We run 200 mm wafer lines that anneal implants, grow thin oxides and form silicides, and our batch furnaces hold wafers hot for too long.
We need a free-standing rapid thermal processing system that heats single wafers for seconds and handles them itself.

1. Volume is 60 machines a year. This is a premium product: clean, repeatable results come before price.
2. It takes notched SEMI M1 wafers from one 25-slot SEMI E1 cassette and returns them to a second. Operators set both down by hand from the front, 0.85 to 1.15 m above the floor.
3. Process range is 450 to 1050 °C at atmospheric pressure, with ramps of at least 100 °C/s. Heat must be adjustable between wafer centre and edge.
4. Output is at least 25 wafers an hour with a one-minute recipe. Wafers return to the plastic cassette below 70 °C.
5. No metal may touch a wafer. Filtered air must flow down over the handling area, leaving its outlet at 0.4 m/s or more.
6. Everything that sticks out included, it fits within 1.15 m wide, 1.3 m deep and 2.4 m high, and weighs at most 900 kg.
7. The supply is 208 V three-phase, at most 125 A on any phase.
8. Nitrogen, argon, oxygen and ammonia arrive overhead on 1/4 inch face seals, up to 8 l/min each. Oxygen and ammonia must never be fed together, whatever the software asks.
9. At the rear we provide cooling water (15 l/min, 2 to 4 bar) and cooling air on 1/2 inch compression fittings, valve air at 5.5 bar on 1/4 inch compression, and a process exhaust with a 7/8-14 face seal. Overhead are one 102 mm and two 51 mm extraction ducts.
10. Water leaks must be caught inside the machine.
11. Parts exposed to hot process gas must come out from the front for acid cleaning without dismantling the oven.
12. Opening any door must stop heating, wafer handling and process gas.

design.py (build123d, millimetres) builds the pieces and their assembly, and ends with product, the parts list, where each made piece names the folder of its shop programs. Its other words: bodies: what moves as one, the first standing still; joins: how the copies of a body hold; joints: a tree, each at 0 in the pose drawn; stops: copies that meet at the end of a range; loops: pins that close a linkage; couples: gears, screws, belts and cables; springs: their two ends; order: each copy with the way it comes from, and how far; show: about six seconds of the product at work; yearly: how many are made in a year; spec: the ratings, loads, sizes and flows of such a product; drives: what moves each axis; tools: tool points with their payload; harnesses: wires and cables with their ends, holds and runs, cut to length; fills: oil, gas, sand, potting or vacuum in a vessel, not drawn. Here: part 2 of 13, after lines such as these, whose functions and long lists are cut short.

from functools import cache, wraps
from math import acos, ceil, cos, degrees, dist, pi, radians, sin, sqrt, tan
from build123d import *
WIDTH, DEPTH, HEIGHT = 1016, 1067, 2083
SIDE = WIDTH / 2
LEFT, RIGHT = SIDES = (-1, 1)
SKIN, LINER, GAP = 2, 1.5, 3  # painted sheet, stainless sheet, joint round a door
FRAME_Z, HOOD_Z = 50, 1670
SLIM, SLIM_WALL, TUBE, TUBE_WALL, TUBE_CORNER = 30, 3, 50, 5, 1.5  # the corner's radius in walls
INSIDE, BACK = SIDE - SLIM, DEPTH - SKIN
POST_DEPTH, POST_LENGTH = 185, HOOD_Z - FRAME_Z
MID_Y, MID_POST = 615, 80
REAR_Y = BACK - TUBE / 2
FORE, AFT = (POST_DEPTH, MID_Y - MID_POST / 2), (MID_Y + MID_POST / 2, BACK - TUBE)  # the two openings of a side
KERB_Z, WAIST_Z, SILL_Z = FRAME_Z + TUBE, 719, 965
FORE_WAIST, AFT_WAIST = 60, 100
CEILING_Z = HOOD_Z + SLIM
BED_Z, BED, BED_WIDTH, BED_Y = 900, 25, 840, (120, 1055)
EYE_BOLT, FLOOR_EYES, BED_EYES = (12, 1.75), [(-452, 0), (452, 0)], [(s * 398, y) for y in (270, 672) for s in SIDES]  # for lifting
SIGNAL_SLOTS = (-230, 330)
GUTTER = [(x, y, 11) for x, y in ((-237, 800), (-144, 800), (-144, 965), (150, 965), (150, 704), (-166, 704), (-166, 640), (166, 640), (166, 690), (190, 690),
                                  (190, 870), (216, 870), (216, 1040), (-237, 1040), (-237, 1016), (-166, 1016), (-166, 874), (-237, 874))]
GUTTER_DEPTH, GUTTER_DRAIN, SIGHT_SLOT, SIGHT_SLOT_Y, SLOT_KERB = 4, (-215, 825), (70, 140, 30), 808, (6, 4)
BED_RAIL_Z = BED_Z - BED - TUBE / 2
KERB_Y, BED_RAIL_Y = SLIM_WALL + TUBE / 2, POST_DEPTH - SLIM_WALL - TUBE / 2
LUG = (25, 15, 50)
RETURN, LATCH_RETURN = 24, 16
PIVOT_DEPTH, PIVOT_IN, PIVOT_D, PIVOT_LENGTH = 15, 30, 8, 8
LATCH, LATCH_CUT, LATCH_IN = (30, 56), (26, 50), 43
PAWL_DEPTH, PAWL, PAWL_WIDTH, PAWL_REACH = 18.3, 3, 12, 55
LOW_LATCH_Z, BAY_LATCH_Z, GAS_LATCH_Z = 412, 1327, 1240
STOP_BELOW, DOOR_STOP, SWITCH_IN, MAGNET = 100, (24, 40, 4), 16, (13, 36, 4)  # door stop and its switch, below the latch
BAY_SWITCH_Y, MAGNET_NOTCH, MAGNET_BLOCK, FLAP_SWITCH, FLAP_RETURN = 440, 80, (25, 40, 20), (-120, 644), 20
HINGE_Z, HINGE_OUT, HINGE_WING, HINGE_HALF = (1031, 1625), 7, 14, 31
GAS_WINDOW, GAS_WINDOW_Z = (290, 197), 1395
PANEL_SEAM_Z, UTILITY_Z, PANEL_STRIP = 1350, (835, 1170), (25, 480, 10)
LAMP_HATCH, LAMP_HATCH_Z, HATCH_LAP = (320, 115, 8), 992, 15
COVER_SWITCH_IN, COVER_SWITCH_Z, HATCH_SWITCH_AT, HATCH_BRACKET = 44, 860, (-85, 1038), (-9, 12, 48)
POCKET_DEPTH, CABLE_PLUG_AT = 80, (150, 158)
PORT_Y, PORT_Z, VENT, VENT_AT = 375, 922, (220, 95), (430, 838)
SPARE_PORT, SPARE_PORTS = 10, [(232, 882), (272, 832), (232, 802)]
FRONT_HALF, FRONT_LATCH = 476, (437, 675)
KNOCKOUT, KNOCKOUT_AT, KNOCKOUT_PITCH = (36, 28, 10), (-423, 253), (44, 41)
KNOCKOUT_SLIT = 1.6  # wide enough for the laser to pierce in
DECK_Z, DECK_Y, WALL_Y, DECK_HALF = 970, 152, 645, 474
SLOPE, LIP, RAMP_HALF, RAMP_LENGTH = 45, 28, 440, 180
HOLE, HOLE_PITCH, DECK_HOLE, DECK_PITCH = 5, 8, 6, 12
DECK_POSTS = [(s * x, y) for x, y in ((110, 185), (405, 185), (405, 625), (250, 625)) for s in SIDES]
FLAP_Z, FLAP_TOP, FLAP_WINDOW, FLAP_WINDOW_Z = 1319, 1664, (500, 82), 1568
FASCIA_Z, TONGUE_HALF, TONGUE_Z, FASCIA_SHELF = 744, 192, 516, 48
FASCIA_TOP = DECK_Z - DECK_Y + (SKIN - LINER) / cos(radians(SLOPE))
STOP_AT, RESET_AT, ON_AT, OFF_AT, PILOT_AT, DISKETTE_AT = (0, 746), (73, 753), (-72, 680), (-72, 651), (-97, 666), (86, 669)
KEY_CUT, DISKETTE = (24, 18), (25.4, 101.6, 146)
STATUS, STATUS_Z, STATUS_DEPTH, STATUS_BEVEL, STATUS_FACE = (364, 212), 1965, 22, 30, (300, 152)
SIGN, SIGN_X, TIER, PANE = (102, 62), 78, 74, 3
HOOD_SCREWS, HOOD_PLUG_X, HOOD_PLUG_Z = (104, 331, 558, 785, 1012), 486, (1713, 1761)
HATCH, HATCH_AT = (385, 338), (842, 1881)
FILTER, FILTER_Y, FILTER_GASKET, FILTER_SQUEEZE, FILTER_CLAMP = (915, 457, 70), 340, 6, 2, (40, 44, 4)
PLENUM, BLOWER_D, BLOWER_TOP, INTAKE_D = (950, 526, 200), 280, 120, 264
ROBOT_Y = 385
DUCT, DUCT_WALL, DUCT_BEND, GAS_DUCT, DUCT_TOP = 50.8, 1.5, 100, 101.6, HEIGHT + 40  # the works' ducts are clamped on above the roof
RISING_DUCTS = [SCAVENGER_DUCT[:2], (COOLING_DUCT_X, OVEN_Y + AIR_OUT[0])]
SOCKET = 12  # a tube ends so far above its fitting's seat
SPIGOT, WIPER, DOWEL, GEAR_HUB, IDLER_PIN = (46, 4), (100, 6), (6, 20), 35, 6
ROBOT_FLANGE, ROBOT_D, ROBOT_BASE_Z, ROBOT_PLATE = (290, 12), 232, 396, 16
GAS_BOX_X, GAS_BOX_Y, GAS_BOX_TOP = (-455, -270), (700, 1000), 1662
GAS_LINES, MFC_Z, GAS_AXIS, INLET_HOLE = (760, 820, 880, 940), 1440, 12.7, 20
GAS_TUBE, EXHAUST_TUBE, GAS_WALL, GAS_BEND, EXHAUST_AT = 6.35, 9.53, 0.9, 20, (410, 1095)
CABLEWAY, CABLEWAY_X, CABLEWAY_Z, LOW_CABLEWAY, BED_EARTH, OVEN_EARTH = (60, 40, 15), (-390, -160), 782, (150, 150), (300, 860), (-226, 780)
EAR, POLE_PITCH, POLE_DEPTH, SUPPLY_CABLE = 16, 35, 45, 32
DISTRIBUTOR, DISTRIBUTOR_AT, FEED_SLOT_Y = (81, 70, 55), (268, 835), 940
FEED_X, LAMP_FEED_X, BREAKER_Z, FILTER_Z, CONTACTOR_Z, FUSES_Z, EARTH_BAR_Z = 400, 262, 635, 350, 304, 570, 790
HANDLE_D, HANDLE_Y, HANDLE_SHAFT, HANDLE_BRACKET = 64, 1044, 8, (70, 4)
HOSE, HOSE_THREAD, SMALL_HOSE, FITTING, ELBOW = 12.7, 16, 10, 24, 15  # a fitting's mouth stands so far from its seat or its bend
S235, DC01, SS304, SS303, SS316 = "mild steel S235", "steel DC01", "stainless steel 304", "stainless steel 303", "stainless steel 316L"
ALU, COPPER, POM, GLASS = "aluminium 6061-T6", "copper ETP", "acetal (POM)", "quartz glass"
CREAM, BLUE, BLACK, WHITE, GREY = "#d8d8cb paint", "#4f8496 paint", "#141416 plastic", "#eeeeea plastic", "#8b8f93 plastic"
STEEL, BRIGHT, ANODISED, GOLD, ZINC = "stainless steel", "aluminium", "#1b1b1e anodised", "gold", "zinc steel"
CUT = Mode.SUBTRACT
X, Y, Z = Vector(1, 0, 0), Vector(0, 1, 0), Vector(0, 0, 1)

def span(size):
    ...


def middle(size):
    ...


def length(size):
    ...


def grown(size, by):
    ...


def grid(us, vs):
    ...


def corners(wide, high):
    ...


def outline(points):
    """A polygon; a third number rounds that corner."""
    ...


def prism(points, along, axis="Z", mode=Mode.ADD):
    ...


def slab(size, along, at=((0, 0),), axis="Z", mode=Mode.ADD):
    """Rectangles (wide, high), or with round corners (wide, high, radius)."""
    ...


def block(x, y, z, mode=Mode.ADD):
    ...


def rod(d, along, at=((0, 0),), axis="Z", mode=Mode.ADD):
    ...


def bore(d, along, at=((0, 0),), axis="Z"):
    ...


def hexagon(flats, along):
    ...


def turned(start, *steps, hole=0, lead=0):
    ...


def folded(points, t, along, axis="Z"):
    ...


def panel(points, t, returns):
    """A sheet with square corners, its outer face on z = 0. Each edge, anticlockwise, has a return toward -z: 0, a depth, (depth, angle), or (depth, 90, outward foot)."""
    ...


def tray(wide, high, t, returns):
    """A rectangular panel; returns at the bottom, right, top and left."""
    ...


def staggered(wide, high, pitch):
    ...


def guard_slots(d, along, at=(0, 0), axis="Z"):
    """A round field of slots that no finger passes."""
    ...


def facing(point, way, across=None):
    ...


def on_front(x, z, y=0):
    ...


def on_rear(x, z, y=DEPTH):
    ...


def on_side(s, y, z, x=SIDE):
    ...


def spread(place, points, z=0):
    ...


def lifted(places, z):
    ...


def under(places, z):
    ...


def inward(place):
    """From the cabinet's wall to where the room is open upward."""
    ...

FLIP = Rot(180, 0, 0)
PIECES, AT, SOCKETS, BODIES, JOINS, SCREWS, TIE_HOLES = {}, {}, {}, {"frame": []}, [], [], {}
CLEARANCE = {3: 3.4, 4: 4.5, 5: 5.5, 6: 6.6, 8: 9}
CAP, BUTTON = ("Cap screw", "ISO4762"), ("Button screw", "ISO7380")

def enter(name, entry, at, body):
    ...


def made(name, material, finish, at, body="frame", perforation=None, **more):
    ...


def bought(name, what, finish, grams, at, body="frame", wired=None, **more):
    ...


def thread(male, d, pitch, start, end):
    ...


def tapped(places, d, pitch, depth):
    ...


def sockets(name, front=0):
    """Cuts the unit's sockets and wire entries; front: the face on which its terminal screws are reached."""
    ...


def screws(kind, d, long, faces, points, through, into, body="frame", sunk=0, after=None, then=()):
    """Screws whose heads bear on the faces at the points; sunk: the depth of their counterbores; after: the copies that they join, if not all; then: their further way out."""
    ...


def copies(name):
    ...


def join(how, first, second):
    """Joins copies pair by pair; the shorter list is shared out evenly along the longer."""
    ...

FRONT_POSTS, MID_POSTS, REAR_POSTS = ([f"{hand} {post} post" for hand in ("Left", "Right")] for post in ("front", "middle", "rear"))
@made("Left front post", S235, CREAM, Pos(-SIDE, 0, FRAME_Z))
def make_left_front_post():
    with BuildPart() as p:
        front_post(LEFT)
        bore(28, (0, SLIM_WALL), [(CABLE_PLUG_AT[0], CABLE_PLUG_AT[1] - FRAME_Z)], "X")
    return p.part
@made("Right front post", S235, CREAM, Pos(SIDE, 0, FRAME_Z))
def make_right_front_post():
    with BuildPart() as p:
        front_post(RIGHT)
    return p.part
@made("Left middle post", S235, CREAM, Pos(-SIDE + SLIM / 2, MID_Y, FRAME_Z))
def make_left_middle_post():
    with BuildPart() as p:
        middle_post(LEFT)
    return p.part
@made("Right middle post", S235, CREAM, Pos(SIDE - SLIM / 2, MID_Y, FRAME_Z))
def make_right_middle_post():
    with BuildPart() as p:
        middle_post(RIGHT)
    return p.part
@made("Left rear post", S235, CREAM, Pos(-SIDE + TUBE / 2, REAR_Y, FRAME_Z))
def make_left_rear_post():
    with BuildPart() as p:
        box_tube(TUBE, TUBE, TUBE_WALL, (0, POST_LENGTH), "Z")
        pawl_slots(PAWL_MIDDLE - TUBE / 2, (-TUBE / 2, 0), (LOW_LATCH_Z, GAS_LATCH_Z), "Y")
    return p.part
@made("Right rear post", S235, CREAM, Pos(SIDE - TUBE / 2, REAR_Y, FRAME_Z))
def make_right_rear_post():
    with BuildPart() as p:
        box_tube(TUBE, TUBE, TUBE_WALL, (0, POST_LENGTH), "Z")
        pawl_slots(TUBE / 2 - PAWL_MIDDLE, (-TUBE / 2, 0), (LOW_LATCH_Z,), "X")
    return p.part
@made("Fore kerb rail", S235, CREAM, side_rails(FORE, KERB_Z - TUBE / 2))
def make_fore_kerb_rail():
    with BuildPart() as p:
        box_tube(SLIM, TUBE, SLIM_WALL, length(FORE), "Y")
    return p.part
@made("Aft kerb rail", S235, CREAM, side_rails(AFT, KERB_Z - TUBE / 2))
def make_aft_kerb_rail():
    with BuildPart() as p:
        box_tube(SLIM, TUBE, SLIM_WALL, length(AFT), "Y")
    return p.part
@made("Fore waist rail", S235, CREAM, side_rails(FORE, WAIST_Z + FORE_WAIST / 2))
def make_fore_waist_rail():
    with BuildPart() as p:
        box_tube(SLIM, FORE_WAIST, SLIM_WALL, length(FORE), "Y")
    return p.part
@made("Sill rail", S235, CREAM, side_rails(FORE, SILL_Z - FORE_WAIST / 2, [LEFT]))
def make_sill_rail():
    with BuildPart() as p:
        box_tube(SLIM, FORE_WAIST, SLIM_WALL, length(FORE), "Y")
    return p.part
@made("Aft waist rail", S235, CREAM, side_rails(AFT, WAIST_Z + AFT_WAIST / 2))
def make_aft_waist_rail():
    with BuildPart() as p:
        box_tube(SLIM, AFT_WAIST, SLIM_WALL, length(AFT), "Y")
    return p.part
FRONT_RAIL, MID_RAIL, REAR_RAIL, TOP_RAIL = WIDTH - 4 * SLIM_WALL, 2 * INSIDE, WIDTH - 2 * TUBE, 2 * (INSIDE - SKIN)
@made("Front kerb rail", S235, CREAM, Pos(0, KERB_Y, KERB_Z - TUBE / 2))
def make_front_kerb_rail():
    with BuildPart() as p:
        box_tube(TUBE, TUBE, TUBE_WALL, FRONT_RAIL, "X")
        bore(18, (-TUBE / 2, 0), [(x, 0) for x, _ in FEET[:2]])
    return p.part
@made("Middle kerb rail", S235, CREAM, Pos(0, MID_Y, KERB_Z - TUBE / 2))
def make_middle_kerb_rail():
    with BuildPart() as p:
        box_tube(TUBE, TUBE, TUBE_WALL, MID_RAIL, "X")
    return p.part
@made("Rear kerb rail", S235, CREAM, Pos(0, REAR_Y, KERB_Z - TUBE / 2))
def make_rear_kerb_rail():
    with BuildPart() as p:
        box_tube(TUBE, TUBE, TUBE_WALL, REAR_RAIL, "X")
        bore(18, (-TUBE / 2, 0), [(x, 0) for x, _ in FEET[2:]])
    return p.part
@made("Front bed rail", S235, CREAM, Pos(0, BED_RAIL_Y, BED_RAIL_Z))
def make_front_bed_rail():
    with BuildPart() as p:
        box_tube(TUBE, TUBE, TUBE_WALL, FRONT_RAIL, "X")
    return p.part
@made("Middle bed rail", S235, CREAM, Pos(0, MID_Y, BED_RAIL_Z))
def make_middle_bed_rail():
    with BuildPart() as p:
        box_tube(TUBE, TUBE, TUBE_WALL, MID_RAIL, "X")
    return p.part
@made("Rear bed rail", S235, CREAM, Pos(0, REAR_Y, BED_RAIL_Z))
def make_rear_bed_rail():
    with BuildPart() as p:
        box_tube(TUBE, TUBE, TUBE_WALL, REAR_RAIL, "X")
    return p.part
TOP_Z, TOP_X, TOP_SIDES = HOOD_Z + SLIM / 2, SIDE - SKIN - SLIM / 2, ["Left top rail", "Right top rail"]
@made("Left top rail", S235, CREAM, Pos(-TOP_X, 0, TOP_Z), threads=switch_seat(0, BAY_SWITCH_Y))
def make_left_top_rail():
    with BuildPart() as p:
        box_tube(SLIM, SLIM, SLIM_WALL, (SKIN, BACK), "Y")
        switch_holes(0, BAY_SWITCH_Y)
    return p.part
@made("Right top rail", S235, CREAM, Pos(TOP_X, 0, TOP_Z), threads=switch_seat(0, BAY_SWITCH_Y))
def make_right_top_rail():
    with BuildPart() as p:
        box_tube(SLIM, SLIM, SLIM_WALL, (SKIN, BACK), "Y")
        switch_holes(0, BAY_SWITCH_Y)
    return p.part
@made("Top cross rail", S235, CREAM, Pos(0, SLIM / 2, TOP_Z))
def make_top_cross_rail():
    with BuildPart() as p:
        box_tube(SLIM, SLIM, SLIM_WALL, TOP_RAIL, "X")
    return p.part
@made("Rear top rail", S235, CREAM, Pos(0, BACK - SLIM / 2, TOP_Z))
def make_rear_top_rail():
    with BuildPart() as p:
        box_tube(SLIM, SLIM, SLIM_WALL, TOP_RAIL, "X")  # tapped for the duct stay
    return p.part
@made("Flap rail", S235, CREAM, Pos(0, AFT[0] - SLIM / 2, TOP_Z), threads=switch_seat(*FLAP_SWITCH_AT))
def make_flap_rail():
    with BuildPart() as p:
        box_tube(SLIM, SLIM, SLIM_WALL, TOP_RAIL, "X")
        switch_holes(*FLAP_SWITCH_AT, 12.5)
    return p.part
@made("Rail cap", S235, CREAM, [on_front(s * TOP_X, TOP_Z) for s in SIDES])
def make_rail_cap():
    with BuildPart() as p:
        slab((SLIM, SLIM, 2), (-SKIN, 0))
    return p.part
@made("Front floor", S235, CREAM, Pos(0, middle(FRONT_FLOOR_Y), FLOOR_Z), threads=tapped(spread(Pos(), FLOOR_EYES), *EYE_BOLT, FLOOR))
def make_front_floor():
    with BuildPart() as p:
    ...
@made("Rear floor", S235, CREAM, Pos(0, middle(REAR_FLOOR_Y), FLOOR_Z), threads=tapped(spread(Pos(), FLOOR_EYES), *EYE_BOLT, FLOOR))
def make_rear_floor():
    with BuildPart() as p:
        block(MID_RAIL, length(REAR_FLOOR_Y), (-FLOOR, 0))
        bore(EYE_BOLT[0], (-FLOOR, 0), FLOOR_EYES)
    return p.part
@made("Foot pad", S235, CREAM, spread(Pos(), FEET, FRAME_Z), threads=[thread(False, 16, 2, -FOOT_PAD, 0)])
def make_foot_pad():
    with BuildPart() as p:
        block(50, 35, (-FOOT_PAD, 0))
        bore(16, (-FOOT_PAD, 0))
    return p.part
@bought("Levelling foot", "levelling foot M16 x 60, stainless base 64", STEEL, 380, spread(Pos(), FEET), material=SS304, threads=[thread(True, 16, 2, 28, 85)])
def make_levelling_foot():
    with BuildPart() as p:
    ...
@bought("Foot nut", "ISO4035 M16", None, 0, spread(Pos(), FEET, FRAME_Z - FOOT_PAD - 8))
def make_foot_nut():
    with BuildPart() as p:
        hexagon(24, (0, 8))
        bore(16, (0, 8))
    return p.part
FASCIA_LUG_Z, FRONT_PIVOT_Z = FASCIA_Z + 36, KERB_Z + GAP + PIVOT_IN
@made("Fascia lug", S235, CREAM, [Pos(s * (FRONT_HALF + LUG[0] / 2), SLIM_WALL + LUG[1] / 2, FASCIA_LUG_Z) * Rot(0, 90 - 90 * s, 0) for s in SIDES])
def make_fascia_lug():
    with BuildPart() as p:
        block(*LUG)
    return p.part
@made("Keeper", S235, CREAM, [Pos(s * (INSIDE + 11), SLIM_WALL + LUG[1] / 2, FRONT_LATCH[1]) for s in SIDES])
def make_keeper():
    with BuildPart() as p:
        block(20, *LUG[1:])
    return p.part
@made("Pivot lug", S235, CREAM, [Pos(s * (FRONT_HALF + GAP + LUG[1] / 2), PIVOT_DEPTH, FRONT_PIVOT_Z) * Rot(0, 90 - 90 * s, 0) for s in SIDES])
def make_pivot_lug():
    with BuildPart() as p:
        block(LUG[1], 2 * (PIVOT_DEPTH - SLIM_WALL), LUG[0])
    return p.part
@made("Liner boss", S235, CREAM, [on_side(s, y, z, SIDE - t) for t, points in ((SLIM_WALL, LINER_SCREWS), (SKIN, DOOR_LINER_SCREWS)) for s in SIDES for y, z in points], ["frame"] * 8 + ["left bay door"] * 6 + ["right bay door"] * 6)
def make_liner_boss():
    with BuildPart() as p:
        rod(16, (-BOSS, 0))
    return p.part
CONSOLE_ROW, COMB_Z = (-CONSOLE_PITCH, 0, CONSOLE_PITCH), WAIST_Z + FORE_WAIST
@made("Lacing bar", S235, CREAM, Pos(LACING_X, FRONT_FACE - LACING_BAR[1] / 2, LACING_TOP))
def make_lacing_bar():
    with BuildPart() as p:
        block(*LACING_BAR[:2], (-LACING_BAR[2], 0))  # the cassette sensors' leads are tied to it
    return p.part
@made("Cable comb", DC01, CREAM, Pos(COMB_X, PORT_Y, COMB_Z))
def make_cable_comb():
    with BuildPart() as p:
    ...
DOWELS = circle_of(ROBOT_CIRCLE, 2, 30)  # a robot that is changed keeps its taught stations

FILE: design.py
@made("Bed", S235, "#2a2c30 paint", Pos(0, 0, BED_Z), threads=[*tapped(spread(Pos(), DECK_POSTS), 6, 1, 10), *tapped(spread(Pos(), BED_EYES), *EYE_BOLT, BED),
                                                          *tapped([*under(Pos(*BED_EARTH), -BED), Pos(*OVEN_EARTH)], 8, 1.25, 10), *tapped(under(Pos(*GUTTER_DRAIN), -BED), HOSE_THREAD, 1.5, BED - GUTTER_DEPTH)])
def make_bed():
    with BuildPart() as p:
        slab((BED_WIDTH, length(BED_Y), 10), (-BED, 0), [(0, middle(BED_Y))])
        bore(ROBOT_D + 16, (-BED, 0), [(0, ROBOT_Y)])
        bore(DOWEL[0], (-BED, 0), [(x, ROBOT_Y + y) for x, y in DOWELS])
        slab(SIGHT_SLOT, (-BED, 0), [(0, SIGHT_SLOT_Y)], mode=CUT)  # the pyrometer and its cable
        bore(6, (-12, 0), DECK_POSTS)
        bore(EYE_BOLT[0], (-BED, 0), BED_EYES)
        bore(8, (-BED, 12 - BED), [BED_EARTH])
        bore(8, (-12, 0), [OVEN_EARTH])
        prism(GUTTER, (-GUTTER_DEPTH, 0), mode=CUT)  # lies under every water joint of oven and flange, and drains by a hose into the drip tray
        bore(HOSE_THREAD, (-BED, 0), [GUTTER_DRAIN])
        slab((64, 130, 10), (-BED, 0), [(-204, 945)], mode=CUT)  # water hoses
        slab((50, 110, 20), (-BED, 0), [(GLAND_AT[0], 950), *grid(SIGNAL_SLOTS, [555])], mode=CUT)  # cables
        slab((90, 50, 15), (-BED, 0), [(DISTRIBUTOR_AT[0], FEED_SLOT_Y - 5)], mode=CUT)
    return p.part


screws(CAP, 8, 35, Pos(0, 0, BED_Z), [*grid(span(440), [BED_RAIL_Y]), *grid(span(720), [MID_Y + 8, REAR_Y])], "Bed", ["Front bed rail", "Middle bed rail", "Rear bed rail"], then=[Y * -20])
for rails, posts in ((["Fore kerb rail", "Fore waist rail"], (FRONT_POSTS, MID_POSTS)), (["Aft kerb rail", "Aft waist rail"], (MID_POSTS, REAR_POSTS)),
                     (["Front kerb rail", "Front bed rail", "Fascia lug", "Keeper", "Pivot lug", copies("Liner boss")[:8]], (FRONT_POSTS,)),
                     (["Middle kerb rail", "Middle bed rail"], (MID_POSTS,)), (["Rear kerb rail", "Rear bed rail"], (REAR_POSTS,)),
                     ([FRONT_POSTS, MID_POSTS, REAR_POSTS, "Rail cap", "Flap rail", "Top cross rail", "Rear top rail"], (TOP_SIDES,)), (["Sill rail"], (FRONT_POSTS[0], MID_POSTS[0])),
                     (["Front floor"], ("Front kerb rail", "Middle kerb rail", "Fore kerb rail")), (["Rear floor"], ("Rear kerb rail", "Middle kerb rail", "Aft kerb rail")),
                     (["Foot pad"], (["Front kerb rail", "Rear kerb rail"],)), (["Lacing bar"], ("Front bed rail",)), (["Cable comb"], ("Fore waist rail-2",))):
    for rail, post in grid(rails, posts):
        join("weld", rail, post)  # MIG


# ======== Doors and panels
LOW, BAY, HIGH = (KERB_Z, WAIST_Z), (SILL_Z, HOOD_Z), (WAIST_Z + AFT_WAIST, HOOD_Z)
POWER = (KERB_Z, BED_RAIL_Z - TUBE / 2)


def opening(place, wide, high, hand=0, latch_z=0, post="", rails=()):
    """hand: the side, seen from outside, on which the latch lies; post: where it catches; rails: what carries the pivots."""
    latch = (hand * (wide / 2 - LATCH_IN), latch_z - middle(high))
    return {"place": place, "wide": wide - 2 * GAP, "high": length(high) - 2 * GAP, "hand": hand, "latch": latch, "post": post, "rails": list(rails)}


def side_opening(s, along, high, *more):
    return opening(on_side(s, middle(along), middle(high)), length(along), high, s, *more)


DOORS = {
    "Left bay door": side_opening(LEFT, FORE, BAY, BAY_LATCH_Z),
    "Right bay door": side_opening(RIGHT, FORE, BAY, BAY_LATCH_Z),
    "Left low door": side_opening(LEFT, FORE, LOW, LOW_LATCH_Z, "Left middle post", ("Fore kerb rail", "Fore waist rail")),
    "Right low door": side_opening(RIGHT, FORE, LOW, LOW_LATCH_Z, "Right middle post", ("Fore kerb rail", "Fore waist rail")),
    "Water door": side_opening(LEFT, AFT, LOW, LOW_LATCH_Z, "Left rear post", ("Aft kerb rail", "Aft waist rail")),
    "Gas door": side_opening(LEFT, AFT, HIGH, GAS_LATCH_Z, "Left rear post", ("Aft waist rail", "Left top rail")),
    "Power door": opening(on_rear(0, middle(POWER), BACK), REAR_RAIL, POWER, LEFT, LOW_LATCH_Z, "Right rear post", ("Rear kerb rail", "Rear bed rail")),
}
BAY_DOORS, PIVOTED = list(DOORS)[:2], list(DOORS)[2:]


def door(name):
    its = DOORS[name]
    tray(its["wide"], its["high"], SKIN, (RETURN, LATCH_RETURN) * 2)
    slab(LATCH_CUT, (-SKIN, 0), [its["latch"]], mode=CUT)
    if name in PIVOTS:
        pivot_holes(name)
    else:  # no steel lies between the magnet and its switch
        slab((MAGNET_NOTCH, 4 * SKIN), (-RETURN, -4 * SKIN), [(its["hand"] * (BAY_SWITCH_Y - middle(FORE)), its["high"] / 2)], mode=CUT)


def vents(columns, rows):
    slab((50, 5, 2), (-SKIN, 0), grid(columns, rows), mode=CUT)


@made("Left bay door", DC01, CREAM, DOORS["Left bay door"]["place"], "left bay door")
def make_left_bay_door():
    with BuildPart() as p:
        door("Left bay door")
    return p.part


@made("Right bay door", DC01, CREAM, DOORS["Right bay door"]["place"], "right bay door")
def make_right_bay_door():
    with BuildPart() as p:
        door("Right bay door")
    return p.part


@made("Left low door", DC01, CREAM, DOORS["Left low door"]["place"], "left low door")
def make_left_low_door():
    with BuildPart() as p:
        door("Left low door")
    return p.part


@made("Right low door", DC01, CREAM, DOORS["Right low door"]["place"], "right low door")
def make_right_low_door():
    with BuildPart() as p:
        door("Right low door")
        vents(range(-112, 113, 56), range(-280, -109, 10))
    return p.part


@made("Water door", DC01, CREAM, DOORS["Water door"]["place"], "water door")
def make_water_door():
    with BuildPart() as p:
        door("Water door")
    return p.part


@made("Gas door", DC01, CREAM, DOORS["Gas door"]["place"], "gas door")
def make_gas_door():
    with BuildPart() as p:
        door("Gas door")
        slab((*GAS_WINDOW, 3), (-SKIN, 0), [(0, GAS_WINDOW_Z - middle(HIGH))], mode=CUT)
    return p.part


@made("Gas door pane", "PC", "clear", on_side(LEFT, middle(AFT), GAS_WINDOW_Z, SIDE - SKIN), "gas door")
def make_gas_door_pane():
    with BuildPart() as p:
        slab((GAS_WINDOW[0] + 30, GAS_WINDOW[1] + 30, 5), (-4, 0))
    return p.part


@made("Power door", DC01, CREAM, DOORS["Power door"]["place"], "power door")
def make_power_door():
    with BuildPart() as p:
        door("Power door")
        vents(range(-330, 31, 60), (*range(-310, -249, 12), *range(250, 311, 12)))
        bore(HANDLE_D + 6, (-SKIN, 0), [(-FEED_X, BREAKER_Z - middle(POWER))])
    return p.part


@made("Front door", DC01, CREAM, on_front(0, 0), "front door")
def make_front_door():
    with BuildPart() as p:
        foot, top, notch, dip = KERB_Z + GAP, FASCIA_Z - GAP, TONGUE_HALF + GAP, TONGUE_Z - GAP
        panel([(-FRONT_HALF, foot), (FRONT_HALF, foot), (FRONT_HALF, top), (notch, top), (notch, dip), (-notch, dip), (-notch, top), (-FRONT_HALF, top)],
              SKIN, (LATCH_RETURN, RETURN, LATCH_RETURN, 0, LATCH_RETURN, 0, LATCH_RETURN, RETURN))
        block(WIDTH, (FRONT_LATCH[1] - 60, top), (-RETURN, -LATCH_RETURN), CUT)  # the pawls pass here
        slab(LATCH_CUT, (-SKIN, 0), [(s * FRONT_LATCH[0], FRONT_LATCH[1]) for s in SIDES], mode=CUT)
        with BuildSketch(), Locations(KNOCKOUT_AT), GridLocations(*KNOCKOUT_PITCH, 2, 2):  # cable knockouts, each on two bridges
            RectangleRounded(*KNOCKOUT)
            RectangleRounded(*grown(KNOCKOUT, -KNOCKOUT_SLIT), mode=CUT)
            Rectangle(KNOCKOUT[0], 2, mode=CUT)
        extrude(amount=-SKIN, mode=CUT)
        pivot_holes("Front door")
    return p.part


join("glue", "Gas door pane", "Gas door")  # acrylic foam tape
join("weld", copies("Liner boss")[8:], BAY_DOORS)  # stud welds


def barbs(wide, high):
    """Catches behind the sheet, with a lead-in."""
    prism([(-high / 2, -SKIN - 5), (high / 2, -SKIN - 5), (high / 2 + 0.6, -SKIN), (-high / 2 - 0.6, -SKIN)], wide / 2, "X")


# Latches: (door, place, the side to which the pawl points)
LATCHES = {f"{name.lower()} latch": (name, its["place"] * Pos(*its["latch"]), its["hand"]) for name, its in DOORS.items()}
LATCHES |= {f"front door {hand} latch": ("Front door", on_front(s * FRONT_LATCH[0], FRONT_LATCH[1]), s) for hand, s in zip(("left", "right"), SIDES)}
LATCH_UNIT, PAWLS = "snap-in flush latch 30 x 56, quarter turn with detents", [place * Rot(0, 0, 90 - 90 * hand) for _, place, hand in LATCHES.values()]


@bought("Latch", LATCH_UNIT, BLACK, 45, [place for _, place, _ in LATCHES.values()], [name.lower() for name, _, _ in LATCHES.values()], material="PA6-GF30")
def make_latch():
    with BuildPart() as p:
        slab((*LATCH, 3), (0, 2.5))
        slab(LATCH_CUT, (-14, 0))
        barbs(*LATCH_CUT)
        slab((20, 13, 2), (-6, 2.5), [(0, -17)], mode=CUT)
        bore(18.4, (-2, 2.5))
        bore(10.1, (-14, 0))
    return p.part


@bought("Latch spindle", LATCH_UNIT, BLACK, 20, PAWLS, list(LATCHES), material="zinc")
def make_latch_spindle():
    with BuildPart() as p:
        turned(-PAWL_DEPTH - 2, (17, -14.1), (10, -1.9), (18, 2.5))
        block(20, PAWL_WIDTH + 0.2, (-PAWL_DEPTH - 2, -PAWL_DEPTH), CUT)
        block(2, 14, (0.5, 2.5), CUT)
    return p.part


@made("Pawl", SS304, STEEL, lifted(PAWLS, -PAWL_DEPTH), list(LATCHES))
def make_pawl():
    with BuildPart() as p:
        slab((PAWL_REACH + 8, PAWL_WIDTH, 3), (-PAWL, 0), [(PAWL_REACH / 2 - 4, 0)])
    return p.part


screws(BUTTON, 4, 10, under(PAWLS, -PAWL_DEPTH - PAWL), [(0, 0)], "Pawl", "Latch spindle", list(LATCHES), then=[inward])
join("snap", "Latch", [name for name, _, _ in LATCHES.values()])

# Pivots: a flanged bush, screwed to the frame, through each end return of a door; z points into the door
PIVOTS = {name: [DOORS[name]["place"] * Pos(-DOORS[name]["hand"] * (DOORS[name]["wide"] / 2 - PIVOT_IN), s * (DOORS[name]["high"] / 2 + GAP), -PIVOT_DEPTH) * Rot(90 * s, 0, 0) for s in SIDES] for name in PIVOTED}
PIVOTS["Front door"] = [facing((s * (FRONT_HALF + GAP), PIVOT_DEPTH, FRONT_PIVOT_Z), X * -s) for s in SIDES]


def pivot_holes(name):
    with Locations(*[AT[name][0].inverse() * place for place in PIVOTS[name]]):
        Cylinder(PIVOT_D / 2 + 0.15, 2 * (GAP + SKIN + 1), mode=CUT)


@made("Pivot bush", "phosphor bronze", "bronze", sum(PIVOTS.values(), []))
def make_pivot_bush():
    with BuildPart() as p:
        turned(0, (PIVOT_D, GAP + SKIN + 0.5), (13, PIVOT_LENGTH))
    return p.part


@made("Pivot washer", POM, WHITE, sum(PIVOTS.values(), []))
def make_pivot_washer():
    with BuildPart() as p:
        turned(0, (16, GAP - 0.1), hole=PIVOT_D + 0.2)
    return p.part


for name, places in PIVOTS.items():
    screws(BUTTON, 5, 16, lifted(places, PIVOT_LENGTH), [(0, 0)], "Pivot bush", DOORS[name]["rails"] if name in DOORS else "Pivot lug", then=[inward])

# Each service door shuts on a stop, which carries its interlock switch; x points from the post into the opening
STOPS = [DOORS[name]["place"] * Pos(DOORS[name]["hand"] * (DOORS[name]["wide"] / 2 + GAP), DOORS[name]["latch"][1] - STOP_BELOW, -LATCH_RETURN) * Rot(0, 0, 90 + 90 * DOORS[name]["hand"]) for name in PIVOTED]
STOPS.append(on_front(INSIDE + 1, FRONT_LATCH[1] + 30, LATCH_RETURN) * Rot(0, 0, 180))


@made("Door stop", S235, CREAM, STOPS)
def make_door_stop():
    with BuildPart() as p:
        block((0, DOOR_STOP[0]), DOOR_STOP[1], (-DOOR_STOP[2], 0))
        slab((2 * (DOOR_STOP[0] - SWITCH_IN) + 7, 7, 3), (-DOOR_STOP[2], 0), [(DOOR_STOP[0], 0)], mode=CUT)  # the switch's lead
    return p.part


@bought("Door switch", "coded magnetic interlock switch 24 V, two contacts, 36 x 13 x 8, rear lead", BLACK, 20, [place * Pos(SWITCH_IN, 0, 0) for place in STOPS], wired={"lead": ("lead", FLIP)}, material="PBT-GF30")
def make_door_switch():
    with BuildPart() as p:
        slab((*MAGNET[:2], 2), (0, 8))
    return p.part


# The bay doors and the flap are sensed from above, through the top rails
BARREL_SWITCHES = [(-TOP_X, BAY_SWITCH_Y), (TOP_X, BAY_SWITCH_Y), FLAP_SWITCH]
MAGNETS = [*lifted(AT["Door switch"], LATCH_RETURN - SKIN), *spread(Pos(), BARREL_SWITCHES[:2], HOOD_Z - GAP), Pos(FLAP_SWITCH[0], WALL_Y + 10, FLAP_TOP - LINER) * Rot(0, 0, 90)]
SENSED = [*PIVOTED, "Front door", *BAY_DOORS, "Flap"]


@bought("Barrel switch", "coded magnetic interlock switch 24 V, two contacts, M12 x 1 x 30", "nickel", 25, spread(Pos(), BARREL_SWITCHES, CEILING_Z), wired={"lead": ("lead", Pos(0, 0, 16))}, material="brass C360", threads=[thread(True, 12, 1, 0, -SLIM)])
def make_barrel_switch():
    with BuildPart() as p:
        turned(-SLIM, (12, 0), (8, 16))
        hexagon(14, (0, 8))
    return p.part


@bought("Door magnet", "coded magnet for an interlock switch, 36 x 13 x 4, self-adhesive", BLACK, 8, MAGNETS, [name.lower() for name in SENSED], material="PBT-GF30")
def make_door_magnet():
    with BuildPart() as p:
        slab((*MAGNET[:2], 2), (-MAGNET[2], 0))
    return p.part


@made("Magnet block", "PVC", GREY, [Pos(s * (SIDE - SKIN - MAGNET_BLOCK[0] / 2), BAY_SWITCH_Y, HOOD_Z - GAP - MAGNET[2] - MAGNET_BLOCK[2] / 2) for s in SIDES], [name.lower() for name in BAY_DOORS])
def make_magnet_block():
    with BuildPart() as p:
        block(*MAGNET_BLOCK)
    return p.part


screws(BUTTON, 3, 12, lifted(AT["Door switch"], 8), grid([0], span(22)), "Door switch", "Door stop", after=copies("Door switch"))
join("glue", "Door magnet", [*PIVOTS, "Magnet block", "Flap-1"])
join("glue", "Magnet block", BAY_DOORS)  # acrylic foam tape
join("weld", "Door stop", [*(DOORS[name]["post"] for name in PIVOTED), "Keeper-2"])

HINGE_Y, HINGE_UNIT = POST_DEPTH + GAP / 2, "lift-off barrel hinge 14 x 62, rear mounted, {} hand"
HINGES = {s: [on_side(s, HINGE_Y, z) for z in HINGE_Z] for s in SIDES}


def hinge_half(hand, s):
    """The frame's half (-1) lies below and has the pin; the door's half (1) stands on it."""
    wing = [(hand * s * u, *more) for u, *more in ((2, 0), (HINGE_WING + 5, 0), (HINGE_WING + 5, 8, 2), (2, 13))]
    rod(2 * HINGE_OUT - 0.4, (s * 0.05, s * HINGE_HALF), [(0, HINGE_OUT)], "Y")
    prism(wing, (s * 0.05, s * HINGE_HALF), "Y")
    bore(6.1, (0, 21), [(0, HINGE_OUT)], "Y") if s > 0 else rod(6, (-1, 20), [(0, HINGE_OUT)], "Y")


@bought("Hinge frame half", HINGE_UNIT.format("right"), BLACK, 40, HINGES[RIGHT], material="zinc")
def make_hinge_frame_half():
    with BuildPart() as p:
        hinge_half(RIGHT, -1)
    return p.part


@bought("Hinge door half", HINGE_UNIT.format("right"), BLACK, 35, HINGES[RIGHT], "right bay door", material="zinc")
def make_hinge_door_half():
    with BuildPart() as p:
        hinge_half(RIGHT, 1)
    return p.part


@bought("Left hinge frame half", HINGE_UNIT.format("left"), BLACK, 40, HINGES[LEFT], material="zinc")
def make_left_hinge_frame_half():
    with BuildPart() as p:
        hinge_half(LEFT, -1)
    return p.part


@bought("Left hinge door half", HINGE_UNIT.format("left"), BLACK, 35, HINGES[LEFT], "left bay door", material="zinc")
def make_left_hinge_door_half():
    with BuildPart() as p:
        hinge_half(LEFT, 1)
    return p.part


for s, post, name, kind in zip(SIDES, FRONT_POSTS, BAY_DOORS, ("Left hinge", "Hinge")):
    screws(BUTTON, 4, 8, under(HINGES[s], -SLIM_WALL), grid([-s * HINGE_WING], (8, 23)), post, f"{kind} frame half", then=[inward])
    screws(BUTTON, 4, 8, under(HINGES[s], -SKIN), grid([s * (HINGE_WING - 2)], (-8, -23)), name, f"{kind} door half", name.lower(), then=[inward])

FIXED = {"Right low panel": side_opening(RIGHT, AFT, LOW), "Right oven panel": side_opening(RIGHT, AFT, (HIGH[0], PANEL_SEAM_Z)),
         "Right top panel": side_opening(RIGHT, AFT, (PANEL_SEAM_Z, HOOD_Z)), "Port panel": side_opening(RIGHT, FORE, (WAIST_Z + FORE_WAIST, SILL_Z + GAP))}


def fixed_panel(name):
    tray(FIXED[name]["wide"], FIXED[name]["high"], SKIN, (LATCH_RETURN, RETURN) * 2)


PORT_MIDDLE = FIXED["Port panel"]["place"].position
VENT_HOLES = [(u + VENT_AT[0] - PORT_MIDDLE.Y, v + VENT_AT[1] - PORT_MIDDLE.Z) for u, v in staggered(*VENT, HOLE_PITCH)]


@made("Right low panel", DC01, CREAM, FIXED["Right low panel"]["place"])
def make_right_low_panel():
    with BuildPart() as p:
        fixed_panel("Right low panel")
    return p.part


@made("Right oven panel", DC01, CREAM, FIXED["Right oven panel"]["place"])
def make_right_oven_panel():
    with BuildPart() as p:
        its = FIXED["Right oven panel"]  # comes off from outside, for the upper lamps
        tray(its["wide"] + GAP, its["high"], SKIN, (LATCH_RETURN, 0) * 2)
    return p.part


@made("Panel strip", S235, CREAM, spread(FIXED["Right oven panel"]["place"], grid(span(length(AFT) - PANEL_STRIP[0]), [0]), -SKIN))
def make_panel_strip():
    with BuildPart() as p:
        block(*PANEL_STRIP[:2], (-PANEL_STRIP[2], 0))
    return p.part


@made("Right top panel", DC01, CREAM, FIXED["Right top panel"]["place"])
def make_right_top_panel():
    with BuildPart() as p:
        fixed_panel("Right top panel")
    return p.part


@made("Port panel", DC01, CREAM, FIXED["Port panel"]["place"], perforation=(SKIN, HOLE, VENT_HOLES))
def make_port_panel():
    with BuildPart() as p:
        fixed_panel("Port panel")
        slab((190, 46, 3), (-SKIN, 0), [(PORT_Y - PORT_MIDDLE.Y, PORT_Z - PORT_MIDDLE.Z)], mode=CUT)
        bore(SPARE_PORT, (-SKIN, 0), [(y - PORT_MIDDLE.Y, z - PORT_MIDDLE.Z) for y, z in SPARE_PORTS])
    return p.part


@bought("Console sockets", "socket plate for the remote touch screen and host, three D-sub 25", "#3a3c3e paint", 180, on_side(RIGHT, PORT_Y, PORT_Z, SIDE - SKIN),
        wired={k: ("lead", Pos(offset, 0, -15) * FLIP) for k, offset in enumerate(CONSOLE_ROW)}, material=DC01)
def make_console_sockets():
    with BuildPart() as p:
        block(216, 56, (-3, 0))
        slab((42, 11, 3), (-15, 2), grid(CONSOLE_ROW, [0]))
    return p.part


screws(BUTTON, 3, 6, on_side(RIGHT, PORT_Y, PORT_Z), grid(span(204), [0]), "Port panel", "Console sockets")
join("weld", "Panel strip", ["Right middle post", "Right rear post"])
screws(BUTTON, 4, 10, AT["Right oven panel"], corners(length(AFT) - PANEL_STRIP[0], PANEL_STRIP[1] - 30), "Right oven panel", "Panel strip")
PANEL_SCREWS = {name: [its["place"] * Pos(s * (its["wide"] / 2 - SKIN), v, -PIVOT_DEPTH) * Rot(0, -90 * s, 0) for s in SIDES for v in span(its["high"] - 50)]
                for name, its in FIXED.items() if name != "Right oven panel"}
for name, places in PANEL_SCREWS.items():
    screws(BUTTON, 4, 12, places, [(0, 0)], name, ["Right front post", "Right middle post", "Right rear post"], then=[inward])


@bought("Panel shim", "laminated shim washer 4.5 x 12 x 5, self-adhesive", STEEL, 2, under(sum(PANEL_SCREWS.values(), []), -SKIN), material=SS304)
def make_panel_shim():
    with BuildPart() as p:
        turned(0, (12, GAP), hole=CLEARANCE[4])  # peeled to the gap that the welded frame leaves
    return p.part


SHIMS = {name: copies("Panel shim")[4 * k:4 * k + 4] for k, name in enumerate(PANEL_SCREWS)}
join("glue", "Panel shim", list(SHIMS))

POCKET_Z = (WAIST_Z + FORE_WAIST, SILL_Z - FORE_WAIST)


@made("Cable pocket", DC01, CREAM, facing((POCKET_DEPTH + SKIN - SIDE, middle(FORE), middle(POCKET_Z)), X))
def make_cable_pocket():
    with BuildPart() as p:
        deep = POCKET_DEPTH - SLIM  # the touch screen's cable is stowed here
        tray(length(FORE) - 2, length(POCKET_Z) + 2 * SKIN, SKIN, ((deep, 90, 28), deep + SKIN) * 2)
    return p.part


screws(BUTTON, 4, 8, lifted(AT["Cable pocket"], SLIM - POCKET_DEPTH), corners(300, length(POCKET_Z) + 38), "Cable pocket", ["Fore waist rail", "Sill rail"], then=[inward])


@bought("Cable plug", "blind grommet for a 28 hole", "black rubber", 5, on_side(LEFT, *CABLE_PLUG_AT), material="rubber EPDM")
def make_cable_plug():
    with BuildPart() as p:
        turned(-SLIM_WALL - 1.5, (29, -SLIM_WALL), (28, 0), (33, 1.5))
    return p.part


join("snap", "Cable plug", "Left front post")

# Rear
REAR_SCREW_X, REAR_COVER_Z = WIDTH - TUBE, (UTILITY_Z[1] + SKIN, CEILING_Z)
UNIONS = [(-224, 965), (-206, 1015), (240, 1095)]  # water out, water in, cooling air
AIR_UNION_AT, GLAND_AT, REAR_STOP_AT, UNION_IN = (300, 940), (385, 975), (-60, 1125), 18

@made("Rear cover", DC01, CREAM, on_rear(0, middle(REAR_COVER_Z)))
def make_rear_cover():
    with BuildPart() as p:
        slab((WIDTH - 16, length(REAR_COVER_Z)), (-SKIN, 0))
        vents(range(-360, 121, 60), range(130, 191, 12))
    return p.part


@made("Utility panel", DC01, CREAM, on_rear(0, middle(UTILITY_Z)))
def make_utility_panel():
    with BuildPart() as p:
        slab((WIDTH - 16, length(UTILITY_Z), 3), (-SKIN, 0))
        for d, points in ((19.5, UNIONS), (11.5, [AIR_UNION_AT]), (50.5, [GLAND_AT]), (22.5, [REAR_STOP_AT, EXHAUST_AT])):
            bore(d, (-SKIN, 0), [(-x, z - middle(UTILITY_Z)) for x, z in points])
        slab(LAMP_HATCH, (-SKIN, 0), [(0, LAMP_HATCH_Z - middle(UTILITY_Z))], mode=CUT)
    return p.part


@made("Lamp hatch", DC01, CREAM, on_rear(0, LAMP_HATCH_Z))
def make_lamp_hatch():
    with BuildPart() as p:
        slab(grown(LAMP_HATCH, HATCH_LAP), (0, SKIN))  # the lower lamps draw out rearward here
    return p.part


screws(BUTTON, 5, 10, AT["Rear cover"], grid(span(REAR_SCREW_X), (-230, 0, 210)), "Rear cover", REAR_POSTS)
screws(BUTTON, 5, 10, AT["Utility panel"], corners(REAR_SCREW_X, 260), "Utility panel", REAR_POSTS)
screws(BUTTON, 4, 8, lifted(AT["Lamp hatch"], SKIN), corners(240, LAMP_HATCH[1] + HATCH_LAP), "Lamp hatch", "Utility panel")

# Both covers over the lamps' links lie in the chain of door switches
COVERS, SWITCH_DEPTH = ["Right oven panel", "Lamp hatch"], LATCH_RETURN - SKIN


@made("Cover stop", S235, CREAM, on_side(RIGHT, AFT[1], COVER_SWITCH_Z, SIDE - LATCH_RETURN) * Rot(0, 0, 180))
def make_cover_stop():
    with BuildPart() as p:
        block((0, COVER_SWITCH_IN + 10), DOOR_STOP[1], (-DOOR_STOP[2], 0))
        slab((27, 7, 3), (-DOOR_STOP[2], 0), [(COVER_SWITCH_IN + 10, 0)], mode=CUT)  # the switch's lead
    return p.part


@made("Hatch bracket", "galvanised steel DX51D", ZINC, on_rear(*HATCH_SWITCH_AT, DEPTH - SWITCH_DEPTH))
def make_hatch_bracket():
    with BuildPart() as p:
        (tip, step, top), foot = HATCH_BRACKET, SWITCH_DEPTH - 2 * SKIN
        folded([(tip, -SKIN), (step, -SKIN), (step + foot + SKIN, foot), (top, foot)], SKIN, DOOR_STOP[1], "X")
        slab((7, 7 - 2 * tip, 3), (-SKIN, 0), [(0, tip)], mode=CUT)  # the switch's lead
    return p.part


COVER_SEATS = [AT["Cover stop"][0] * Pos(COVER_SWITCH_IN, 0), AT["Hatch bracket"][0] * Rot(0, 0, 90)]
COVER_SWITCHES = enter("Door switch", PIECES["Door switch"], COVER_SEATS, "frame")
COVER_MAGNETS = enter("Door magnet", PIECES["Door magnet"], lifted(COVER_SEATS, SWITCH_DEPTH), "frame")
join("weld", "Cover stop", "Right rear post")
join("glue", COVER_MAGNETS, COVERS)
screws(BUTTON, 4, 8, lifted(AT["Hatch bracket"], SWITCH_DEPTH), grid(span(22), [HATCH_BRACKET[2] - 10]), "Utility panel", "Hatch bracket")
for switch, seat, host in zip(COVER_SWITCHES, COVER_SEATS, ("Cover stop", "Hatch bracket")):
    screws(BUTTON, 3, 12, lifted(seat, 8), grid([0], span(22)), "Door switch", host, after=[switch])


def bulkhead_fitting(thread_d, flats, hole, out):
    """Its hexagon bears on the outside of the panel; a nut holds it from inside."""
    turned(-UNION_IN, (thread_d, out), hole=hole)
    hexagon(flats, (0, 7))
    hexagon(flats - 2, (out - 14, out))
    bore(hole, (-UNION_IN, out))


def panel_nut(thread_d, flats):
    hexagon(flats, (-SKIN - 6, -SKIN))
    bore(thread_d, (-SKIN - 6, -SKIN))


@bought("Half inch union", "bulkhead union, 1/2 inch compression, 3/4-20", STEEL, 90, [on_rear(*point) for point in UNIONS], wired={"hose": ("fitting", Pos(0, 0, -UNION_IN) * FLIP)}, material=SS316, threads=[thread(True, 19.05, 1.27, 0, -UNION_IN)])
def make_half_inch_union():
    with BuildPart() as p:
        bulkhead_fitting(19.05, 24, passage(HOSE), 32)
        bore(HOSE, (32 - SOCKET, 32))
    return p.part


@bought("Half inch union nut", "bulkhead nut 3/4-20", STEEL, 12, AT["Half inch union"], material=SS316, threads=[thread(False, 19.05, 1.27, -SKIN, -SKIN - 6)])
def make_half_inch_union_nut():
    with BuildPart() as p:
        panel_nut(19.05, 24)
    return p.part


@bought("Air union", "bulkhead union, 1/4 inch compression, 7/16-20", STEEL, 50, on_rear(*AIR_UNION_AT), wired={"hose": ("fitting", Pos(0, 0, -UNION_IN) * FLIP)}, material=SS316, threads=[thread(True, 11.11, 1.27, 0, -UNION_IN)])
def make_air_union():
    with BuildPart() as p:
        bulkhead_fitting(11.11, 16, 6.35, 26)
    return p.part


@bought("Air union nut", "bulkhead nut 7/16-20", STEEL, 6, AT["Air union"], material=SS316, threads=[thread(False, 11.11, 1.27, -SKIN, -SKIN - 6)])
def make_air_union_nut():
    with BuildPart() as p:
        panel_nut(11.11, 16)
    return p.part


@bought("Mains gland", "cable gland M50 x 1.5", "nickel", 260, on_rear(*GLAND_AT), material="brass C360", threads=[thread(True, 50, 1.5, 0, -UNION_IN)])
def make_mains_gland():
    with BuildPart() as p:
        bulkhead_fitting(50, 57, SUPPLY_CABLE, 32)
    return p.part


@bought("Mains gland nut", "gland lock nut M50 x 1.5", "nickel", 40, AT["Mains gland"], material="brass C360", threads=[thread(False, 50, 1.5, -SKIN, -SKIN - 6)])
def make_mains_gland_nut():
    with BuildPart() as p:
        panel_nut(50, 57)
    return p.part


# ======== Fascia
KEYS = [RESET_AT, ON_AT, OFF_AT]
SHELF = Pos(0, 0, FASCIA_TOP) * Rot(SLOPE, 0, 0)
STOP_PLACES = [on_front(*STOP_AT), on_rear(*REAR_STOP_AT)]


@made("Fascia", DC01, BLUE, on_front(0, 0))
def make_fascia():
    with BuildPart() as p:
        panel([(-TONGUE_HALF, TONGUE_Z), (TONGUE_HALF, TONGUE_Z), (TONGUE_HALF, FASCIA_Z), (FRONT_HALF, FASCIA_Z), (FRONT_HALF, FASCIA_TOP), (-FRONT_HALF, FASCIA_TOP), (-FRONT_HALF, FASCIA_Z), (-TONGUE_HALF, FASCIA_Z)],
              SKIN, (RETURN, RETURN, 0, RETURN, (FASCIA_SHELF, SLOPE), RETURN, 0, RETURN))
        bore(22.5, (-SKIN, 0), [STOP_AT])
        bore(8, (-SKIN, 0), [PILOT_AT])
        slab(KEY_CUT, (-SKIN, 0), KEYS, mode=CUT)
        slab((DISKETTE[0] + 1, DISKETTE[1] + 1), (-SKIN, 0), [DISKETTE_AT], mode=CUT)
    return p.part


screws(BUTTON, 4, 10, [facing((s * (FRONT_HALF - SKIN), SLIM_WALL + LUG[1] / 2, FASCIA_LUG_Z), X * -s) for s in SIDES], grid([0], span(30)), "Fascia", "Fascia lug", then=[inward])


@made("Stop guard", POM, "#6d6a70 plastic", STOP_PLACES)
def make_stop_guard():
    with BuildPart() as p:
        revolve(Plane.XZ * outline([(11.25, 0), (31, 0), (31, 4), (28, 4), (25, 42), (23, 42), (23, 2), (11.25, 2)]), Axis.Z)
    return p.part


@bought("Stop button", "emergency stop button 22 mm, mushroom 36, two NC contacts", "#c8321e plastic", 70, STOP_PLACES, wired={"contacts": ("ferrule", Pos(0, 0, -40) * FLIP, 4, 4.5)}, material="PA6", threads=[thread(True, 22, 1, 2, -12)])
def make_stop_button():
    with BuildPart() as p:
        turned(-40, (20, -12), (22, 2), (29, 12), (18, 24), (36, 36))
        fillet(p.edges().sort_by(Axis.Z)[-1], 6)
        sockets("Stop button")
    return p.part


@bought("Stop button nut", "ring nut M22 x 1", BLACK, 4, STOP_PLACES, material="PA6", threads=[thread(False, 22, 1, -SKIN, -SKIN - 6)])
def make_stop_button_nut():
    with BuildPart() as p:
        panel_nut(22, 27)
    return p.part


@bought("Key switch", "rectangular push switch 24 V with guard frame, changeover, snap-in", "#d5dadc plastic", 18, [on_front(*point) for point in KEYS], wired={"contacts": ("ferrule", Pos(0, 0, -32) * FLIP, 3, 6)}, material="PC")
def make_key_switch():
    with BuildPart() as p:
        slab(KEY_CUT, (-32, 0))
        barbs(*KEY_CUT)
        slab((31, 24, 2), (0, 6))
        slab((26, 19), (2, 6), mode=CUT)
        slab((23, 16, 1), (2, 7))
        sockets("Key switch")
    return p.part


@bought("Pilot lamp", "pilot lamp 8 mm 24 V, snap-in", BLACK, 5, on_front(*PILOT_AT), wired={"lead": ("lead", Pos(0, 0, -25) * FLIP)}, material="PC")
def make_pilot_lamp():
    with BuildPart() as p:
        turned(-25, (8, -4), (8.8, -SKIN), (8, 0), (12, 2), (7, 5))
    return p.part


join("snap", ["Key switch", "Pilot lamp"], "Fascia")
DRIVE_SHELF_Z = TONGUE_Z + SKIN


@bought("Diskette drive", "3.5 inch diskette drive 5 V, USB", BLACK, 420, on_front(*DISKETTE_AT), wired={"data": ("USB-B", Pos(0, 0, 1 - DISKETTE[2]) * FLIP)}, material=DC01)
def make_diskette_drive():
    with BuildPart() as p:
        block(*DISKETTE[:2], (1 - DISKETTE[2], 1))
        block((0, 4), 92, (-20, 1), CUT)
        block((-9, -4), (-42, -28), (1, 4))
        sockets("Diskette drive")
    return p.part


@made("Drive bracket", DC01, ZINC, Pos(DISKETTE_AT[0] + DISKETTE[0] / 2, 0, DRIVE_SHELF_Z))
def make_drive_bracket():
    with BuildPart() as p:
        folded([(0, 200), (0, 0), (60, 0)], SKIN, (6, 130), "Y")
    return p.part


screws(BUTTON, 4, 5, lifted(AT["Drive bracket"], SKIN), grid((18, 48), [15]), "Drive bracket", "Fascia")
screws(BUTTON, 3, 6, facing((DISKETTE_AT[0] + DISKETTE[0] / 2 + SKIN, 70, DISKETTE_AT[1]), X), corners(70, 80), "Drive bracket", "Diskette drive")


@made("Card holder", ALU, BRIGHT, SHELF * Pos(-405, 28, 0))
def make_card_holder():
    with BuildPart() as p:
        block(88, 30, (0, 3))
        block(88, 20, (1, 3), CUT)
    return p.part


join("glue", "Card holder", "Fascia")


# ======== Hood, status panel and clean air
HOOD_END_Z = (CEILING_Z + 0.5, HEIGHT - SKIN)
STATUS_PLACE = on_front(0, STATUS_Z)
GAS_DUCT_AT = (GAS_BOX_X[0] + 70, middle(GAS_BOX_Y))
GAS_X = GAS_BOX_X[1] - SKIN - GAS_AXIS


def hood_end():
    tray(WIDTH - 2 * SKIN, HOOD_END_Z, SKIN, (20,) * 4)


@made("Hood shell", DC01, CREAM, Pos(0, 0, HEIGHT))
def make_hood_shell():
    with BuildPart() as p:
        skirt = HOOD_Z + 1 - HEIGHT
        folded([(SIDE, skirt), (SIDE, 0), (-SIDE, 0), (-SIDE, skirt)], SKIN, (0, DEPTH), "Y")
        slab((HATCH[0] - 60, HATCH[1] - 60, 10), (-SIDE, SKIN - SIDE), [(HATCH_AT[0], HATCH_AT[1] - HEIGHT)], "X", CUT)
        bore(DUCT + 20, (-SKIN, 0), RISING_DUCTS)
        bore(GAS_DUCT + 20, (-SKIN, 0), [GAS_DUCT_AT])
        bore(25, (-SKIN, 0), grid([GAS_X], GAS_LINES))  # the gas supplies come down here
        guard_slots(INTAKE_D - 14, (-SKIN, 0), (0, FILTER_Y))  # air intake
    return p.part


@made("Hood front", DC01, CREAM, on_front(0, 0))
def make_hood_front():
    with BuildPart() as p:
        hood_end()
        bore(8, (-SKIN, 0), grid(span(2 * HOOD_PLUG_X), HOOD_PLUG_Z))
        slab((120, 110, 10), (-SKIN, 0), [(0, STATUS_Z)], mode=CUT)  # leads
    return p.part


@made("Hood back", DC01, CREAM, on_rear(0, 0))
def make_hood_back():
    with BuildPart() as p:
        hood_end()
    return p.part


@made("Hood hatch", DC01, CREAM, on_side(LEFT, *HATCH_AT))
def make_hood_hatch():
    with BuildPart() as p:
        slab((*HATCH, 4), (0, SKIN))
    return p.part


@made("Hood stiffener", DC01, CREAM, on_side(RIGHT, 205, 1890, SIDE - SKIN))
def make_hood_stiffener():
    with BuildPart() as p:
        folded([(12, -20), (12, 0), (-12, 0)], SKIN, 350, "Y")
    return p.part


@bought("Hole plug", "hole plug for an 8 hole", "#d8d8cb plastic", 1, [on_front(x, z) for x, z in grid(span(2 * HOOD_PLUG_X), HOOD_PLUG_Z)], material="PA6")
def make_hole_plug():
    with BuildPart() as p:
        revolve(Plane.XZ * outline([(0, -5), (3.7, -5), (4.4, -SKIN), (4, -SKIN), (4, 0), (5.5, 0), (5.5, 1.5), (0, 1.5)]), Axis.Z)
        fillet(p.edges().sort_by(Axis.Z)[-1], 1.2)
    return p.part


join("weld", ["Hood front", "Hood back"], "Hood shell")  # spot welds
join("snap", "Hole plug", "Hood front")
screws(BUTTON, 4, 8, [on_side(s, y, TOP_Z + 4) for s in SIDES for y in HOOD_SCREWS], [(0, 0)], "Hood shell", TOP_SIDES)
screws(BUTTON, 4, 8, lifted(AT["Hood hatch"], SKIN), corners(HATCH[0] - 30, HATCH[1] - 30), "Hood hatch", "Hood shell")
screws(BUTTON, 4, 8, lifted(AT["Hood stiffener"], SKIN), grid([-3], (-162, -54, 54, 162)), "Hood shell", "Hood stiffener")
FACE_Z, STATUS_SLOPE = STATUS_DEPTH - 2, (STATUS_DEPTH - 1) * tan(radians(STATUS_BEVEL))


@made("Status bezel", "ABS", BLACK, STATUS_PLACE)
def make_status_bezel():
    with BuildPart() as p:
        with BuildSketch():
            Rectangle(*STATUS)
        extrude(amount=STATUS_DEPTH)
        chamfer(p.edges().group_by(Axis.Z)[-1], STATUS_SLOPE, STATUS_DEPTH - 1, reference=p.faces().sort_by(Axis.Z)[-1])
        slab((STATUS_FACE[0] + 0.6, STATUS_FACE[1] + 0.6, 3.3), (FACE_Z - PANE, STATUS_DEPTH), mode=CUT)
        slab((STATUS_FACE[0] - 20, STATUS_FACE[1] - 20, 8), (0, STATUS_DEPTH), mode=CUT)
    return p.part


@made("Status face", "acrylic", "#1d1c22 plastic", lifted(STATUS_PLACE, FACE_Z))
def make_status_face():
    with BuildPart() as p:
        slab((*STATUS_FACE, 3), (-PANE, 0))
        slab((SIGN[0] + 0.4, SIGN[1] + 0.4), (-PANE, 0), grid(span(2 * SIGN_X), [0]), mode=CUT)
        bore(10, (-PANE, 0), grid([0], span(TIER)))  # leads
    return p.part


def sign():
    slab(SIGN, (-3, 0))
    slab((SIGN[0] + 12, SIGN[1] + 12), (-13, -3))


def tower_tier():
    rod(48, (0, 4), [(0, 22)], "Y")
    rod(47, (4, 66), [(0, 22)], "Y")
    rod(40, (66, TIER), [(0, 22)], "Y")
    block(24, (6, 66), (0, 10))
    block(50, (0, TIER), (-5, 0), CUT)
